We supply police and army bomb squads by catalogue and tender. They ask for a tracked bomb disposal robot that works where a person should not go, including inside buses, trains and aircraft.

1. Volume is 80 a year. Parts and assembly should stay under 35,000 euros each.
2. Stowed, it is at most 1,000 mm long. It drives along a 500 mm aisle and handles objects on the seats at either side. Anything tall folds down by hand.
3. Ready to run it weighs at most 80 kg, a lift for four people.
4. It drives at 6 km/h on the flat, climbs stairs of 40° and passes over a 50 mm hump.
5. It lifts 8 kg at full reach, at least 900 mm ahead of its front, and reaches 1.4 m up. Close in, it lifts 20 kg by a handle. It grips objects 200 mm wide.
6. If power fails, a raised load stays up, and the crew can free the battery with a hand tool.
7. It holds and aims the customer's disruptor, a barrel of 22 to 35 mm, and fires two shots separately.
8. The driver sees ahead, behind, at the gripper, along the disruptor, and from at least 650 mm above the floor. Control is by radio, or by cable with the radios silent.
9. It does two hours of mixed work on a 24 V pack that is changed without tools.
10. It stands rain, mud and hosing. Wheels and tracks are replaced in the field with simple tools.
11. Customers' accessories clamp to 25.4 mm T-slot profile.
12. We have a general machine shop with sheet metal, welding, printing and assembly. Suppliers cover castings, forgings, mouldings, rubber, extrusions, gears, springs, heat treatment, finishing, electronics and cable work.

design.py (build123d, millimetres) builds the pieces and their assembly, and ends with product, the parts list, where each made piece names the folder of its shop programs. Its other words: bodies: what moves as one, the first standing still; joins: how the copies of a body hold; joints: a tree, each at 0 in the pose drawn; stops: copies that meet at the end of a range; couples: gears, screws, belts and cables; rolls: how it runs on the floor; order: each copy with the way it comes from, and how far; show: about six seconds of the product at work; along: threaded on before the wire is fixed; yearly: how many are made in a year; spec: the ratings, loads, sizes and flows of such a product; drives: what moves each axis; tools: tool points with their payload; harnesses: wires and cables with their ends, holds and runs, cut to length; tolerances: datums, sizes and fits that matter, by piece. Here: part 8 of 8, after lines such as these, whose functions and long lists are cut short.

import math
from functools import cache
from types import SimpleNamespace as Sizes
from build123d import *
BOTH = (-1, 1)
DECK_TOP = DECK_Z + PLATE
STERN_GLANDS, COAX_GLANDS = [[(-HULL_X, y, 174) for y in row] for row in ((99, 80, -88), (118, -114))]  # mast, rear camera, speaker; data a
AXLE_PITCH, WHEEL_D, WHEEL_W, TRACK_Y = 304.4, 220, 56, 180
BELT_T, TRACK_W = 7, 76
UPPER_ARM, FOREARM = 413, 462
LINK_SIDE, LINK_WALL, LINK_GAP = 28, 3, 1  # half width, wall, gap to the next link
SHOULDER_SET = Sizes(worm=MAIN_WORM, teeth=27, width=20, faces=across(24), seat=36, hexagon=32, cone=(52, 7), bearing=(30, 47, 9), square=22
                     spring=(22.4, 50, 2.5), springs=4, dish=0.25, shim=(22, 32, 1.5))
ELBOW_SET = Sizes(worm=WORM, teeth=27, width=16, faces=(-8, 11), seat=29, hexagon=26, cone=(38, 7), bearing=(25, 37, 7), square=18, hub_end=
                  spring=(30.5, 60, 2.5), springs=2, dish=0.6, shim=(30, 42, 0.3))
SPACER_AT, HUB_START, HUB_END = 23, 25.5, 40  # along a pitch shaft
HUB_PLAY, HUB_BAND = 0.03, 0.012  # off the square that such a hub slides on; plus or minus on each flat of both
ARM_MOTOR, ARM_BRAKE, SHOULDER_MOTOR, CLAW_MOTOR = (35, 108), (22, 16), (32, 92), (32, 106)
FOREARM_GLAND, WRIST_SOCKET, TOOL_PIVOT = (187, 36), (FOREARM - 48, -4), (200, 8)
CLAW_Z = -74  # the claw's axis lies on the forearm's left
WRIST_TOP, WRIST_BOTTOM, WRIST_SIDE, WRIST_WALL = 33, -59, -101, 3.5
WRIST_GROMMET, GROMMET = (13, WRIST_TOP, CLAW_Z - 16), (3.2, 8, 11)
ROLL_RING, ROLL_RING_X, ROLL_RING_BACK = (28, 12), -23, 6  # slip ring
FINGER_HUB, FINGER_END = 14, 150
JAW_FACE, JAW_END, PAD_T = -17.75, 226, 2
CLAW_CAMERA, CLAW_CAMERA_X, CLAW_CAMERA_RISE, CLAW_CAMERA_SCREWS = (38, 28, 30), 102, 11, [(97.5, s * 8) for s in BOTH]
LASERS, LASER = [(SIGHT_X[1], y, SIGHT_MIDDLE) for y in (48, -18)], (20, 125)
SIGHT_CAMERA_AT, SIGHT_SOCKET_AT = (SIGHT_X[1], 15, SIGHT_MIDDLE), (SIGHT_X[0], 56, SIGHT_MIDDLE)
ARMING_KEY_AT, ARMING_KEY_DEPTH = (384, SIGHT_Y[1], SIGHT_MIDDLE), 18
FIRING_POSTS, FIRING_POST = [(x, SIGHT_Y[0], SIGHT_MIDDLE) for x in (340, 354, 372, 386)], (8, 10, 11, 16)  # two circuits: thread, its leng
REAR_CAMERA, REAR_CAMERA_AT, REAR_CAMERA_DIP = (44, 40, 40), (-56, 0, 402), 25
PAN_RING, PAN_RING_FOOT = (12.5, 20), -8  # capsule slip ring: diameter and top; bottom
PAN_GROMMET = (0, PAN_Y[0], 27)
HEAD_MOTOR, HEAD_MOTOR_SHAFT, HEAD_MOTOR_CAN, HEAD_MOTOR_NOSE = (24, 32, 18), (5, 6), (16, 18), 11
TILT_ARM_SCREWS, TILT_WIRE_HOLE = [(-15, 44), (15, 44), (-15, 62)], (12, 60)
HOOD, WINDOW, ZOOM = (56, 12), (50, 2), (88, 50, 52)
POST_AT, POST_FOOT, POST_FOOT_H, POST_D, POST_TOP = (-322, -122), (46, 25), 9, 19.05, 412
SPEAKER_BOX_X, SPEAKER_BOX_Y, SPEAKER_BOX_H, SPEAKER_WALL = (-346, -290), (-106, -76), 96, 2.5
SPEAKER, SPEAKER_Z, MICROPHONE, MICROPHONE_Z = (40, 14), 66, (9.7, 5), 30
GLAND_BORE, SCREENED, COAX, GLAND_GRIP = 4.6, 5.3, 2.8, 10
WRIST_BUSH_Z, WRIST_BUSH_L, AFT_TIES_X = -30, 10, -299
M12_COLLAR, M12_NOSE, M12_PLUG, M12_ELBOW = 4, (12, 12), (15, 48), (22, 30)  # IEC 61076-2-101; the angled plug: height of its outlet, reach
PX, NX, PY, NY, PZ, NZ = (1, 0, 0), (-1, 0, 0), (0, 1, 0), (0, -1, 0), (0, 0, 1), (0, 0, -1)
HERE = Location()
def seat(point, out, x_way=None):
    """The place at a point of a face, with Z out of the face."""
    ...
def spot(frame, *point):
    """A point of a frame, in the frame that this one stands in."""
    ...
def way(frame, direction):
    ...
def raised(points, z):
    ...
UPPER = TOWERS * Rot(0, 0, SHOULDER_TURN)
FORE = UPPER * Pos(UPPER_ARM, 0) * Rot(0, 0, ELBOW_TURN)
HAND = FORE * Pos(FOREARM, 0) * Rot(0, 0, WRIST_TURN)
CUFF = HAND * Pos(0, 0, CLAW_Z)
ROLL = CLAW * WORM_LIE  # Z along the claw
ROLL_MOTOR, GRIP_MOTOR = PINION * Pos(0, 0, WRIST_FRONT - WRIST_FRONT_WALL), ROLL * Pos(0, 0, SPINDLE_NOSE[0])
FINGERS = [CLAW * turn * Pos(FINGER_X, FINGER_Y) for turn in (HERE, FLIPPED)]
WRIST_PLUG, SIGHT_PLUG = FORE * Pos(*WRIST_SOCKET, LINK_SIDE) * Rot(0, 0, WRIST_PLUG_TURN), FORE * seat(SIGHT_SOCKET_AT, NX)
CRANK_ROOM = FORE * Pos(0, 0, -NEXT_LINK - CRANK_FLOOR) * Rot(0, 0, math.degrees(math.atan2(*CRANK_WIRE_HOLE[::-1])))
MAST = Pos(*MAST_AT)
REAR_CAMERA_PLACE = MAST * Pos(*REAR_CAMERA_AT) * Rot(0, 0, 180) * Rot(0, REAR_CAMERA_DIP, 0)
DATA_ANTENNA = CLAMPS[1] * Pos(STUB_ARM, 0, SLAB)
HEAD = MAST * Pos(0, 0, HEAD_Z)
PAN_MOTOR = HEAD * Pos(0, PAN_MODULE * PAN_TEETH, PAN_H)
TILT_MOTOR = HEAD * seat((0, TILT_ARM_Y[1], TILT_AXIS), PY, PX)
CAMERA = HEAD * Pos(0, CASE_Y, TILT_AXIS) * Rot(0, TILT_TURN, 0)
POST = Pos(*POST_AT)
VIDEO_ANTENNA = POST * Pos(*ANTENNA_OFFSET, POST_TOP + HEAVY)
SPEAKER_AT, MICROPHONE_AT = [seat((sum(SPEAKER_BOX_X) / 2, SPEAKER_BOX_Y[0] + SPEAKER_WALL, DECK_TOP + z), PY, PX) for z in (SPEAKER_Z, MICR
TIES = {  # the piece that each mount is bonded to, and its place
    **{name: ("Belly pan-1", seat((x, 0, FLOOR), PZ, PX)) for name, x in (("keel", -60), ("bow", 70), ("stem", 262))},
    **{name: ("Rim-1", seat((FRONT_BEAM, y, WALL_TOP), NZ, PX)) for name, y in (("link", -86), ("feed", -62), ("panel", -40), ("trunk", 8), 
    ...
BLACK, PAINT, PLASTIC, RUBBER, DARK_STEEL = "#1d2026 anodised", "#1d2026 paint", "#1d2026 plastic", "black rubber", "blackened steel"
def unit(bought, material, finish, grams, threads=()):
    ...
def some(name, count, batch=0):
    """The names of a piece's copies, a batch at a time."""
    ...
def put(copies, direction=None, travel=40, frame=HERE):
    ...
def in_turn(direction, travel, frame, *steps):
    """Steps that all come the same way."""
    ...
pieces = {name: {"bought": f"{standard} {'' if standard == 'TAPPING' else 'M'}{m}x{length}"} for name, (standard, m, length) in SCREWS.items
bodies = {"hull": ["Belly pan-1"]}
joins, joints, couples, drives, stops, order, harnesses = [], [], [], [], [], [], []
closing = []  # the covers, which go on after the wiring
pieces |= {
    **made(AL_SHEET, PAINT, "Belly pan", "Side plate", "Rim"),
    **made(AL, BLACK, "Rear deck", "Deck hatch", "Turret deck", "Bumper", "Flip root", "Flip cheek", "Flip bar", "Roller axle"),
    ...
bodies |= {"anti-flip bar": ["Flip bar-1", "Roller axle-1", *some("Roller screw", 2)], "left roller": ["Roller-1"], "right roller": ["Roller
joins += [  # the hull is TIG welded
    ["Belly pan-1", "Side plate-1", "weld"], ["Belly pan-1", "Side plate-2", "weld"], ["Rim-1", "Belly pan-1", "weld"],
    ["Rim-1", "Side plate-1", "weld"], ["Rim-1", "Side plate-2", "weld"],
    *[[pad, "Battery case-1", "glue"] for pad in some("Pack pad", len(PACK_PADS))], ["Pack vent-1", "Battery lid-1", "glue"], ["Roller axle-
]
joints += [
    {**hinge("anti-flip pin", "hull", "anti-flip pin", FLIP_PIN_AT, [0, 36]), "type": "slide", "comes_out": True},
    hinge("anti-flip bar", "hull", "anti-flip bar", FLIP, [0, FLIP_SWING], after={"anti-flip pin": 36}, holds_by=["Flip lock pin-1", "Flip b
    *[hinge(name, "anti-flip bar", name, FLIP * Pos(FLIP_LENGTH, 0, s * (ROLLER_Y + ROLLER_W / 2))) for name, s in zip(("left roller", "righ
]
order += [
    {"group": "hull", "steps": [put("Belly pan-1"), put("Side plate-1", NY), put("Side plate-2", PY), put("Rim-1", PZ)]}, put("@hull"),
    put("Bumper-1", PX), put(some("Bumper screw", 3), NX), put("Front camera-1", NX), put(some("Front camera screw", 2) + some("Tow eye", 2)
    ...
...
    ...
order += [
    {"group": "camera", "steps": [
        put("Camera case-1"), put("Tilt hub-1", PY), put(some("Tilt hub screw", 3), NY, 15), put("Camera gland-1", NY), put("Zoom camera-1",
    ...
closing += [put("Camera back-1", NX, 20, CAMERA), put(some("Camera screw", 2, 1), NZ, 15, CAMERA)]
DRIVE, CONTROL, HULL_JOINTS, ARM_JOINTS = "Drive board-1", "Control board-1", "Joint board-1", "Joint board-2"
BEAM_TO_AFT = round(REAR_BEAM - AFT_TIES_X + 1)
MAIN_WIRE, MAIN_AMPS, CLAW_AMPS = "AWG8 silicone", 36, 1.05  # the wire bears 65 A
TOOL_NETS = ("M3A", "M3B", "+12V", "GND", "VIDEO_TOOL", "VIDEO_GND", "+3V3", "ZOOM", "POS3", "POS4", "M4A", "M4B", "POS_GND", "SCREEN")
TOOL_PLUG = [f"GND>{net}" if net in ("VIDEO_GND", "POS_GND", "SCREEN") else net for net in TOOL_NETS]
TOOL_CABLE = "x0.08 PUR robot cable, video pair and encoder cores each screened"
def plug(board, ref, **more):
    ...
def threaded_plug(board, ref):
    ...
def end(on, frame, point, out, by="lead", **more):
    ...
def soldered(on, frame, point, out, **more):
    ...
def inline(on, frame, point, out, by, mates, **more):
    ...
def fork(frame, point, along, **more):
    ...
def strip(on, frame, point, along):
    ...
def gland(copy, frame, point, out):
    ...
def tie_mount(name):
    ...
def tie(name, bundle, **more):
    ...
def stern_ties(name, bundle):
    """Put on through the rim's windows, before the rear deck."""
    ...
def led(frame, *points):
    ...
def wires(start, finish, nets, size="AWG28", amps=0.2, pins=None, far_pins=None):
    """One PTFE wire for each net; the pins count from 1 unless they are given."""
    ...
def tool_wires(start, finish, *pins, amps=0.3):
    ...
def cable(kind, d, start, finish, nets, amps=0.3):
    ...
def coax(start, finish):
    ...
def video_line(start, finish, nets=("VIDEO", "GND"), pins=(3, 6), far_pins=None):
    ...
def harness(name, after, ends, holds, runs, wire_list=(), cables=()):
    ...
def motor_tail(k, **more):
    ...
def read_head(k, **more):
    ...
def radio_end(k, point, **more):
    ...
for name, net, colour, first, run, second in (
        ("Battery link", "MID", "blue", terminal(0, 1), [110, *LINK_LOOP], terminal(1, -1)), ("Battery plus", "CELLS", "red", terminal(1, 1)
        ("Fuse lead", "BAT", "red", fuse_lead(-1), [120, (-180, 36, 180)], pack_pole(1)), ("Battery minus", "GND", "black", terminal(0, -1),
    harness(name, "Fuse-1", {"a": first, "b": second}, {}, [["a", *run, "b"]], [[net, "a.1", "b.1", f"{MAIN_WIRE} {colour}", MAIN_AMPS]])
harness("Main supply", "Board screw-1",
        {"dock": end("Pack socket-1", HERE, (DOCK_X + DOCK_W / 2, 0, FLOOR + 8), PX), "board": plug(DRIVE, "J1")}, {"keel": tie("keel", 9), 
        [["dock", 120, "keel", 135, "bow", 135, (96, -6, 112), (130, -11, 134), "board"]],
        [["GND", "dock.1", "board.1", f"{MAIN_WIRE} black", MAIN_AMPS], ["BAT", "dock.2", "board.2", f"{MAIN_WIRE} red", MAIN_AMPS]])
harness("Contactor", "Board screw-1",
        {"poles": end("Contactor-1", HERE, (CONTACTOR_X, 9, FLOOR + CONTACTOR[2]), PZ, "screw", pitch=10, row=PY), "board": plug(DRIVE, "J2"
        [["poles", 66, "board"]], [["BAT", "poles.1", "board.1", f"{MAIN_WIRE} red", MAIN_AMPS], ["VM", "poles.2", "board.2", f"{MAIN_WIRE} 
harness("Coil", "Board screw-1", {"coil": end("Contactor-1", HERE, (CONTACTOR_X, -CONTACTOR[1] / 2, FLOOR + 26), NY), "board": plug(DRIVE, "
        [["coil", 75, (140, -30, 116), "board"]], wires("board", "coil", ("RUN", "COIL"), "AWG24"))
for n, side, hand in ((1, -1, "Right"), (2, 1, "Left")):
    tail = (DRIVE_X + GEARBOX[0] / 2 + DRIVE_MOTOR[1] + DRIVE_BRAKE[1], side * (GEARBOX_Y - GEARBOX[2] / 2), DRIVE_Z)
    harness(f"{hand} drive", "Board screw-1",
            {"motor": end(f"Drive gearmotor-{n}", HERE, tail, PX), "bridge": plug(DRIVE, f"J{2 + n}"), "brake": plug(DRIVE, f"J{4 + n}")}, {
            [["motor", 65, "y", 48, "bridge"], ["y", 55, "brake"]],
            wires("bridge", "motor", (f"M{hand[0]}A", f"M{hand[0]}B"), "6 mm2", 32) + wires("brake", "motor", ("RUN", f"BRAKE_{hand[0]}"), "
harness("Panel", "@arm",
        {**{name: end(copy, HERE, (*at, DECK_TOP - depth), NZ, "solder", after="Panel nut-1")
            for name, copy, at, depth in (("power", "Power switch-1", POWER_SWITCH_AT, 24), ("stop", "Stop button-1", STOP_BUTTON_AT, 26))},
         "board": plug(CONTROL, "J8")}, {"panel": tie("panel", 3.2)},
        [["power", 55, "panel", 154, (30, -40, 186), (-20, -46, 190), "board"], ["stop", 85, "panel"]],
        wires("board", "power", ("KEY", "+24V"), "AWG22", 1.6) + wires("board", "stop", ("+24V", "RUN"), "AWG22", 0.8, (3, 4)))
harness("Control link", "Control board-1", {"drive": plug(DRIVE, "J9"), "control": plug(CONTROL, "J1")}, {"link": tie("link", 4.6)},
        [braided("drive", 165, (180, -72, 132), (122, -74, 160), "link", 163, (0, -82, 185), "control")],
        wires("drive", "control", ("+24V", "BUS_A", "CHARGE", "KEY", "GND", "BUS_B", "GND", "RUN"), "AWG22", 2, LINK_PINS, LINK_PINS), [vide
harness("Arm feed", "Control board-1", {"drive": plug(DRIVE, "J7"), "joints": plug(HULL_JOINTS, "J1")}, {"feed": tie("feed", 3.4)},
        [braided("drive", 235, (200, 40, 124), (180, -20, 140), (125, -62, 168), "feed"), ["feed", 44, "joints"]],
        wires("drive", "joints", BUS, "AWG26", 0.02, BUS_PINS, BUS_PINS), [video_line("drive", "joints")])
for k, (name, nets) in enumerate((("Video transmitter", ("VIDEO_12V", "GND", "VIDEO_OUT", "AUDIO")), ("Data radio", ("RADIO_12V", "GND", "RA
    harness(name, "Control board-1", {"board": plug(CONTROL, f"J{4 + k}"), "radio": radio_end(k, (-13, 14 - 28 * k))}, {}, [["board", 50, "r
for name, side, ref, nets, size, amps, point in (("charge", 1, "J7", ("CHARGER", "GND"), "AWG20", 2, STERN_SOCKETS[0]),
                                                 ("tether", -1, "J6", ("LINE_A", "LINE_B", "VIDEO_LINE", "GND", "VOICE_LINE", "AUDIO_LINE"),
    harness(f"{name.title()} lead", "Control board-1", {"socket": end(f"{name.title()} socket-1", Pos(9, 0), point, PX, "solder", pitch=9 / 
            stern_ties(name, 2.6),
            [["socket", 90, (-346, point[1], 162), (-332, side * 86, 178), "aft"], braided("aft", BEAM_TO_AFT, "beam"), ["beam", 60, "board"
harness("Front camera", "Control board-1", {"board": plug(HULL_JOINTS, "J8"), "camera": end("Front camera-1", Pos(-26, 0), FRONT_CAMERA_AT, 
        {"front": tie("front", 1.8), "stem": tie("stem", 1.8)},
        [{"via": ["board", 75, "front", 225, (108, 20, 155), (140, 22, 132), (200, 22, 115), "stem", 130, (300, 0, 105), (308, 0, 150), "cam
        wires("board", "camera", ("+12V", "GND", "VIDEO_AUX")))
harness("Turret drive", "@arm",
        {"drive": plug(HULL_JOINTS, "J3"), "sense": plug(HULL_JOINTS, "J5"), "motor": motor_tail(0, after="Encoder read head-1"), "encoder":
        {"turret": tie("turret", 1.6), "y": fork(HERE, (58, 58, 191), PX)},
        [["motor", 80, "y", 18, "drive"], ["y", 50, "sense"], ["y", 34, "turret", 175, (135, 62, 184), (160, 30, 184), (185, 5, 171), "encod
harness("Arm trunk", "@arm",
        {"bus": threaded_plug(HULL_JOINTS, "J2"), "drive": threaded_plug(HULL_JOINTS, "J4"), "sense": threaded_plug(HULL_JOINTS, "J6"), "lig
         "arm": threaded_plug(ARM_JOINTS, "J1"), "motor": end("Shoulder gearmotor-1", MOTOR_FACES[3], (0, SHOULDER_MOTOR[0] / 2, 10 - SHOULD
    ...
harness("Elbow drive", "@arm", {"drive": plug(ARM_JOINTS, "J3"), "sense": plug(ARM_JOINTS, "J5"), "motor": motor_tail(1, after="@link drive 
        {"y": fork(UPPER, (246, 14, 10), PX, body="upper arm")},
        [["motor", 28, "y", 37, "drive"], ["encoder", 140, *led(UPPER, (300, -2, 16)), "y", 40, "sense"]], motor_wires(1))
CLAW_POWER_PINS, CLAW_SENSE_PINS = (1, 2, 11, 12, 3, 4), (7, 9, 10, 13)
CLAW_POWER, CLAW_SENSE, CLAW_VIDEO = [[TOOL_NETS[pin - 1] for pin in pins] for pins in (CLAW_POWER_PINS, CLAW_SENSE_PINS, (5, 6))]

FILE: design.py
WRIST_POWER, WRIST_SENSE = {"M2A": ("AWG20", 4), "M2B": ("AWG20", 4), "VARM": None, "BRAKE2": None}, ("+3V3", "POS2", "GND")
SIGHT_POWER, SIGHT_CONTROL, SIGHT_VIDEO = ("+12V", "GND"), ("LIGHT", "BUS_A", "BUS_B"), ("VIDEO_NEXT", "VIDEO_GND")


def crank_pairs(out, other):
    return {name: inline("Left crank-1", CRANK_ROOM, (86, y, -6), out, by, f"{other}.{name}") for name, y, by in (("power", -10, "Micro-Fit 2x6"), ("signal", 11, "DF11 14"))}


def wrist_pairs(out, other, **more):
    return {name: inline("Wrist housing-1", HAND, (-38, y, -70), out, "DF11 6", f"{other}.{name}", **more) for name, y in (("power", -5), ("signal", 9))}


def through_elbow(name, side, length):
    """Motor wires and signals cross the elbow as two bundles."""
    return ["y", 70, f"elbow {name}", length, *led(UPPER, (378, 9 + 2.7 * side, -21), (UPPER_ARM - 8, 2 + 2.7 * side, -21)), *led(FORE, (-3 * side, 0, -31)),
            *led(CRANK_ROOM, (16, 7 * side, -6)), f"crank {name}", 34 + 2 * side, name]


harness("Elbow link", "Board screw-13",
        {**{name: plug(ARM_JOINTS, ref) for name, ref in (("bus", "J2"), ("drive", "J4"), ("sense", "J6"), ("tool", "J7"), ("sight", "J8"))}, **crank_pairs(NX, "Forearm")},
        {"y": fork(UPPER, (245, -14, 8), PX, body="upper arm"), **{f"elbow {name}": tie(f"elbow {name}", 4) for name in ("power", "signal")},
         **{f"crank {name}": tie(f"crank {name}", 4, after="Crank bolt-3") for name in ("power", "signal")}},
        [["bus", 175, *led(UPPER, (130, -12, 17)), "y"], ["drive", 55, "y"], ["sense", 65, "y"], ["tool", 115, "y"], ["sight", 80, "y"], through_elbow("power", -1, 184), through_elbow("signal", 1, 189)],
        [*wires("tool", "power", CLAW_POWER, "AWG26", CLAW_AMPS, CLAW_POWER_PINS), *wires("drive", "power", WRIST_POWER, "AWG24", 0.1, far_pins=range(7, 11)),
         *wires("sight", "power", SIGHT_POWER, amps=0.35, far_pins=(11, 12)), *wires("tool", "signal", [TOOL_PLUG[pin - 1] for pin in CLAW_SENSE_PINS], pins=CLAW_SENSE_PINS),
         *wires("sense", "signal", WRIST_SENSE, amps=0.02, far_pins=(7, 8, 9)), *wires("sight", "signal", SIGHT_CONTROL[:1], pins=(4,), far_pins=(10,)),
         *wires("bus", "signal", SIGHT_CONTROL[1:], pins=(2, 5), far_pins=(11, 12))],
        [video_line("tool", "signal", TOOL_PLUG[4:6], (5, 6)), video_line("bus", "signal", ("VIDEO_NEXT", "GND>VIDEO_GND"), far_pins=(13, 14))])
harness("Forearm", "@link drive 2",
        {**crank_pairs(PX, "Elbow link"), "motor": motor_tail(2), "encoder": read_head(2), "socket": soldered("Wrist socket-1", WRIST_PLUG, (0, 0, -9), NZ),
         "sight_in": strip("Forearm right-1", FORE, (*FOREARM_GLAND, 14), PZ),
         "sight": end("Sight socket-1", SIGHT_PLUG, (0, 0, M12_PLUG[1]), PZ, "M12 8", drawn="Sight plug-1", fitted_in_place=True, after="Sight plug-1")},
        {"duct": fork(FORE, (168, 26, 0), PX, body="forearm"), "forearm": tie("forearm", 4.6), "gland": gland("Forearm gland-1", FORE, (*FOREARM_GLAND, LINK_SIDE), PZ)},
        [*[[name, 114, *led(FORE, (124, 21 + y, -41), (136, 24 + y, -22), (146, 24 + y, -2)), "duct"] for name, y in (("power", -3), ("signal", 3))],
         ["duct", 110, "forearm", 65, "motor"], ["forearm", 165, *led(FORE, (370, 14, -19)), "encoder"], ["forearm", 170, *led(FORE, (380, 10, -6)), "socket"],
         ["duct", 30, "sight_in", 24, "gland", 125, *led(FORE, (196, 46, 86)), "sight"]],
        [*wires("power", "socket", CLAW_POWER, "AWG26", CLAW_AMPS), *wires("power", "motor", WRIST_POWER, "AWG24", 0.1, range(7, 11)),
         *wires("power", "sight_in", SIGHT_POWER, amps=0.35, pins=(11, 12)), *wires("signal", "socket", CLAW_SENSE, far_pins=range(7, 11)),
         *wires("signal", "encoder", WRIST_SENSE, amps=0.02, pins=(7, 8, 9)), *wires("signal", "sight_in", SIGHT_CONTROL, pins=(10, 11, 12), far_pins=(3, 4, 5))],
        [video_line("signal", "socket", CLAW_VIDEO, (5, 6), (11, 12)), video_line("signal", "sight_in", SIGHT_VIDEO, (13, 14), (6, 7)),
         cable("8x0.14 PUR cable, pairs screened", SCREENED, "sight_in", "sight", SIGHT_POWER + SIGHT_CONTROL + SIGHT_VIDEO, 0.35)])
harness("Wrist loop", "Wrist nut-1",
        {"plug": end("Wrist socket-1", WRIST_PLUG, (M12_ELBOW[1], 0, M12_ELBOW[0]), PZ, "M12 12", drawn="Wrist plug-1", exit=way(WRIST_PLUG, PX)),
         "tail": strip("Wrist shaft-1", HAND, (0, 0, -42), NZ), **wrist_pairs(PZ, "Claw", fitted_in_place=True)},
        {"bush": fork(HAND, (0, 0, WRIST_BUSH_Z), NZ, by="Wrist cable bush-1")},
        [["plug", 390, *led(FORE, (396, -80, 54), (440, -116, 62), (478, -84, 76), (470, -28, 78), (FOREARM, 0, 40), (FOREARM, 0, 20)), "bush", 12, "tail"],
         *[["tail", 55, *led(HAND, (-20, y, -54)), name] for name, y in (("power", -3), ("signal", 5))]],
        wires("tail", "power", CLAW_POWER, amps=CLAW_AMPS) + wires("tail", "signal", CLAW_SENSE + CLAW_VIDEO, pins=range(7, 13)),
        [cable(f"12{TOOL_CABLE}", SCREENED, "plug", "tail", CLAW_POWER + CLAW_SENSE + CLAW_VIDEO, CLAW_AMPS)])
harness("Claw", "Claw camera screw-1",
        {**wrist_pairs(NZ, "Wrist loop"),
         "roll": soldered("Claw gearmotor-1", ROLL_MOTOR, (0, 0, -CLAW_MOTOR[1]), NZ), "ring": soldered("Roll slip ring stator-1", CUFF, (ROLL_RING_X, -7, -9), NX),
         "eye_in": strip("Wrist housing-1", HAND * Pos(0, -9), WRIST_GROMMET, PY), "eye": soldered("Claw camera-1", CUFF, (CLAW_CAMERA_X, WRIST_TOP + CLAW_CAMERA_RISE + 12, -6), NX)},
        {"y": fork(HAND, (-38, 2, -90), NZ, body="wrist")},
        [["power", 19, "y"], ["signal", 19, "y"], ["y", 60, *led(HAND, (-42, -24, -94)), "roll"], ["y", 32, *led(HAND, (-34, -8, -96)), "ring"],
         ["y", 65, *led(HAND, (-10, 14, -97)), "eye_in", 115, *led(HAND, (28, 52, CLAW_Z - 14)), "eye"]],
        [*[wire for k, name in enumerate(("roll", "ring")) for wire in wires("power", name, CLAW_POWER[2 * k:2 * k + 2], "AWG26", CLAW_AMPS, (2 * k + 1, 2 * k + 2))
           + wires("signal", name, ("+3V3", f"POS{3 + k}", "POS_GND"), pins=(1, 2 + k, 4), far_pins=(3, 4, 5))],
         *wires("power", "eye_in", CLAW_POWER[4:], pins=(5, 6))],
        [video_line("signal", "eye_in", CLAW_VIDEO, (5, 6), (3, 4)), cable("4x0.08 PUR cable, video pair screened", GROMMET[0], "eye_in", "eye", TOOL_NETS[2:6])])
FIRING = "Firing board-1"
for name, ref, copy, point, out, depth, nets, length in (
        ("Sight lead", "J1", "Sight socket-1", SIGHT_SOCKET_AT, PX, 9, SIGHT_POWER + SIGHT_CONTROL + SIGHT_VIDEO, 38),
        ("Sight camera", "J2", "Sight camera-1", SIGHT_CAMERA_AT, NX, 9, SIGHT_POWER + SIGHT_VIDEO, 25),
        ("Upper laser", "J3", "Laser-1", LASERS[0], NX, 9, ("+12V", "LIGHT"), 36), ("Lower laser", "J4", "Laser-2", LASERS[1], NX, 9, ("+12V", "LIGHT"), 36),
        ("Arming key", "J5", "Arming switch-1", ARMING_KEY_AT, NY, ARMING_KEY_DEPTH, ("+12V", "KEYED"), 33)):
    harness(name, "Board screw-17", {"board": plug(FIRING, ref), "unit": soldered(copy, FORE * seat(point, out), (0, 0, depth), PZ)}, {}, [["board", length, "unit"]], wires("board", "unit", nets))
harness("Firing posts", "Board screw-17",
        {"board": plug(FIRING, "J6"), **{f"post{n}": soldered(f"Firing post-{n}", FORE * Pos(0, FIRING_POST[1]), p, PY) for n, p in enumerate(FIRING_POSTS, 1)}}, {},
        [["board", length, f"post{n}"] for n, length in enumerate((40, 30, 28, 38), 1)],
        [wire for n, net in enumerate(("FIRE1A", "FIRE1B", "FIRE2A", "FIRE2B"), 1) for wire in wires("board", f"post{n}", (net,), "AWG24", 0.05, (n,))])
harness("Grip motor", "Roll slip ring rotor-1",
        {"ring": end("Roll slip ring rotor-1", ROLL, (9, 0, ROLL_RING_X + ROLL_RING[1] + 3), PX), "motor": end("Claw gearmotor-2", GRIP_MOTOR, (0, 13, -CLAW_MOTOR[1]), NZ, "solder", pitch=1)}, {},
        [["ring", 28, *led(ROLL, (12, 10, ROLL_RING_X + ROLL_RING[1] + 3)), "motor"]], wires("ring", "motor", ("M4A", "M4B", "+3V3", "POS4", "GND"), "AWG26", CLAW_AMPS))

harness("Mast", "Star knob-1",
        {"tool": threaded_plug(HULL_JOINTS, "J7"), "jacket": strip("Data radio-1", HERE, (4, 20, 174), (-0.8, 0.55, 0.2)), "ring": end("Pan slip ring stator-1", HEAD, (0, 0, PAN_RING_FOOT), NZ)},
        {**stern_ties("mast", SCREENED), "stern": gland("Mast gland-1", HERE, STERN_GLANDS[0], NX)},
        [["tool", 70, "jacket", 184, (-40, 52, 187), (-100, 90, 183), "beam", BEAM_TO_AFT, "aft", 79, "stern",
          700, (-425, 104, 172), (-458, 110, 225), (-435, 110, 275), (-400, 104, 245), (-370, 102, 226), *led(MAST, (0, 0, 255), (0, 0, 330), (0, 0, 570)), "ring"]],
        wires("tool", "jacket", TOOL_PLUG), [cable(f"14{TOOL_CABLE}", SCREENED, "jacket", "ring", TOOL_NETS)])
harness("Head", "@tilt cover",
        {"ring": end("Pan slip ring rotor-1", HEAD, (0, 0, PAN_RING[1] + 4), PZ), "pan": soldered("Head gearmotor-1", PAN_MOTOR, (-6, -HEAD_MOTOR_NOSE, -8), NY, after="Head gearmotor-1"),
         "tilt": soldered("Head gearmotor-2", TILT_MOTOR, (0, HEAD_MOTOR[1] - HEAD_MOTOR_NOSE + HEAD_MOTOR_CAN[1], -HEAD_MOTOR[2] / 2), PY, after="Head gearmotor-2"),
         "zoom_in": strip("Pan box-1", HEAD * Pos(0, 8), PAN_GROMMET, NY), "zoom": soldered("Zoom camera-1", CAMERA, (0, -ZOOM[1] / 2, 0), NY, after="Camera gland-1")},
        {"y": fork(HEAD, (0, -9, 33), NY, body="head")},
        [["ring", 14, "y", 21, "zoom_in", 145, *led(HEAD, (0, -60, 45), (0, -60, 98)), "zoom"], ["y", 50, *led(HEAD, (-12, -14, 32)), "pan"],
         ["y", 145, *led(HEAD, (13, -14, 32), (15.3, 20, 31), (15, 50, 31), (*TILT_WIRE_HOLE, 46)), "tilt"]],
        [*tool_wires("ring", "pan", 1, 2, 7, 9, 13), *tool_wires("ring", "tilt", 11, 12, 7, 10, 13), *tool_wires("ring", "zoom_in", 3, 4, 5, 6, 8)],
        [cable("5x0.08 PUR robot cable, video pair twisted", GROMMET[0], "zoom_in", "zoom", (*TOOL_NETS[2:6], "ZOOM"))])
harness("Rear camera", "Star knob-1", {"board": threaded_plug(CONTROL, "J2"), "camera": end("Rear camera-1", REAR_CAMERA_PLACE, (-10, -REAR_CAMERA[1] / 2, 0), NY)},
        {**stern_ties("rear", GLAND_BORE), "stern": gland("Stern gland-1", HERE, STERN_GLANDS[1], NX), "heel": tie("right heel", GLAND_BORE)},
        [["board", 78, "beam", BEAM_TO_AFT, "aft", 79, "stern", 235, (-406, 82, 200), *led(MAST, (-30, -13, 222), (0, -12, 222), (40, -11, 232)), "heel",
          210, *led(MAST, (38, -4, 366), (14, 26, 388), (-25, 48, 402)), "camera"]],
        cables=[cable("3x0.25 PUR cable", GLAND_BORE, "board", "camera", ("+12V", "GND", "VIDEO_REAR"))])
harness("Data antenna", "Star knob-1",
        {"radio": radio_end(1, (-8, 14), by="SMA", exit=PY, fitted_in_place=True), "antenna": end("Data antenna-1", DATA_ANTENNA, (0, 0, -12), NZ, "SMA")},
        {**stern_ties("data", COAX), "coax": gland("Coax gland-1", HERE, COAX_GLANDS[0], NX), "heel": tie("left heel", COAX)},
        [["radio", 165, (-50, 102, 176), "beam", BEAM_TO_AFT, "aft", 79, "coax",
          230, (-404, 116, 200), *led(MAST, (-30, 13, 222), (0, 12, 222), (40, 11, 232)), "heel", 180, *led(MAST, (38, 24, 385)), "antenna"]],
        cables=[coax("radio", "antenna")])
harness("Video antenna", "Star knob-2",
        {"radio": radio_end(0, (-8, -14), by="SMA", exit=NY, fitted_in_place=True), "antenna": end("Video antenna-1", VIDEO_ANTENNA, (0, 0, -12), NZ, "SMA")},
        {**stern_ties("video", COAX), "coax": gland("Coax gland-2", HERE, COAX_GLANDS[1], NX),
         "post": fork(POST, (0, -(POST_D + COAX) / 2, 352), PZ, tie="Antenna post-1")},
        [["radio", 165, (-50, -102, 176), "beam", BEAM_TO_AFT, "aft", 79, "coax", 232, (-398, -114, 205), (-345, -140, 290), "post", 45, "antenna"]], cables=[coax("radio", "antenna")])
SPEAKER_LEAD = (SPEAKER_BOX_X[0], sum(SPEAKER_BOX_Y) / 2, DECK_TOP + MICROPHONE_Z)
harness("Speaker", "Star knob-2",
        {"board": threaded_plug(CONTROL, "J3"), "box": strip("Speaker box-1", Pos(8, 0), SPEAKER_LEAD, PX),
         "speaker": end("Speaker-1", SPEAKER_AT, (0, 0, SPEAKER[1]), PZ, "solder", pitch=8, after="Speaker-1"),
         "microphone": end("Microphone-1", MICROPHONE_AT, (0, 0, MICROPHONE[1]), PZ, "solder", pitch=4, after="Microphone-1")},
        {**stern_ties("speaker", GLAND_BORE), "stern": gland("Stern gland-2", HERE, STERN_GLANDS[2], NX)},
        [["board", 78, "beam", BEAM_TO_AFT, "aft", 79, "stern", 135, (-404, -89, 205), (-375, -91, 233), "box", 50, "speaker"], ["box", 25, "microphone"]],
        wires("box", "speaker", ("SPEAKER", "GND")) + wires("box", "microphone", ("MIC", "GND"), pins=(3, 4)),
        [cable("4x0.14 PUR cable", GLAND_BORE, "board", "box", ("SPEAKER", "GND", "MIC", "GND"))])

pieces["Tie mount"] = unit("cable tie mount 12.5 x 12.5, bonded", "PA6", PLASTIC, 0.4)
pieces["Wrist cable bush"] = unit("slit cable sealing bush 5.3 x 10 x 10", "rubber NBR", RUBBER, 0.7)


def follow(steps, copy, step):
    """Puts a step right after the one that brings a copy."""
    for k, other in enumerate(steps):
        if "group" in other:
            follow(other["steps"], copy, step)
        elif copy in other["put"]:
            steps.insert(k + 1, step)

for name, (piece, place) in TIES.items():
    joins.append([tie_mount(name), piece, "glue"])
    next((copies for copies in bodies.values() if piece in copies), bodies["hull"]).append(tie_mount(name))
    if piece in ("Belly pan-1", "Rim-1"):  # after welding and coating, in through the board bay
        follow(order, "@hull", {"put": [tie_mount(name)], "path": [way(place, (0, 0, 6)), (-place.position.X, -place.position.Y, 0), (0, 0, 130)]})
    else:
        follow(order, piece, put(tie_mount(name), PZ, 15, place))
joins.append(["Wrist cable bush-1", "Wrist shaft-1", "press"])
bodies["wrist"].append("Wrist cable bush-1")
follow(order, "Wrist shaft-1", put("Wrist cable bush-1", NZ, 40, HAND))
order += [
    *closing,
    {"group": "deck hatch", "steps": [put("Deck hatch-1"), put("Arm rest-1", PZ), put("Arm rest screw-1", NZ)]},
    *in_turn(PZ, 32, HERE, "@deck hatch", some("Deck screw", 8), some("Rail", 2), some("Rail screw", 14)), *wheel_steps, *battery_steps,
]

tolerances = {
    f"{joint} {piece}": {"features": [{"at": p, "place": HUB_BAND} for s in BOTH for p in raised([(s * width / 2, 0), (0, s * width / 2)], (HUB_START + drive.hub_end) / 2)]}
    for joint, drive in (("Shoulder", SHOULDER_SET), ("Elbow", ELBOW_SET)) for piece, width in (("shaft", drive.square - HUB_PLAY), ("hub", drive.square))}

product = {
    "name": "Tracked bomb disposal robot",
    "yearly": 80,
    "pieces": pieces,
    "bodies": bodies,
    # Screws and plain nuts get medium thread lock, which also seals those that pass the hull's skin;
    # axle carriers, gearbox feet, pack plug, front camera, shroud, covers and link halves are bedded in flange sealant. Neither is listed as a join
    "joins": joins,
    "joints": joints,
    "stops": stops,
    "couples": couples,
    "drives": drives,
    # 8 kg at full reach over the bow and 20 kg close in. With the turret over 45 degrees aside, the control board holds the reach to 0.9 m by the joints' encoders,
    # and to 0.55 m in every direction until the driver sets it for 8 kg.
    "tools": [{"on": "Jaw pad-2", "at": spot(FINGERS[1], (FINGER_END + JAW_END) / 2, JAW_FACE - PAD_T, 0), "payload_kg": 8}],
    "rolls": {"along": PX, "wheels": []},  # the six wheels roll inside the tracks, which run round though they are listed with the hull
    "order": order,
    "harnesses": harnesses,
    "tolerances": tolerances,
    "spec": {"grams": 68000, "volts": 24, "run_hours": 2, "use": "vehicle, outdoor"},
    "show": [
        {"move": {"right drive": 180, "left drive": 180, "roll": round(math.pi * (WHEEL_D + BELT_T) / 2), "pan": -40, "grip": 30}, "seconds": 1.5},
        {"move": {"turret": 44, "shoulder": -62, "elbow": 15, "wrist": 10, "pan": 0, "tilt": 20}, "seconds": 2},
        {"move": {"claw roll": 90, "grip": 2}, "seconds": 1},
        {"move": {"shoulder": -10, "elbow": 30, "wrist": 30, "turret": 100, "pan": 35, "tilt": -15}, "seconds": 2},
        {"move": {"right drive": 0, "left drive": 0, "roll": 0, "turret": 0, "shoulder": 0, "elbow": 0, "wrist": 0, "claw roll": 0, "grip": 0, "pan": 0, "tilt": 0}, "seconds": 2},
    ],
}
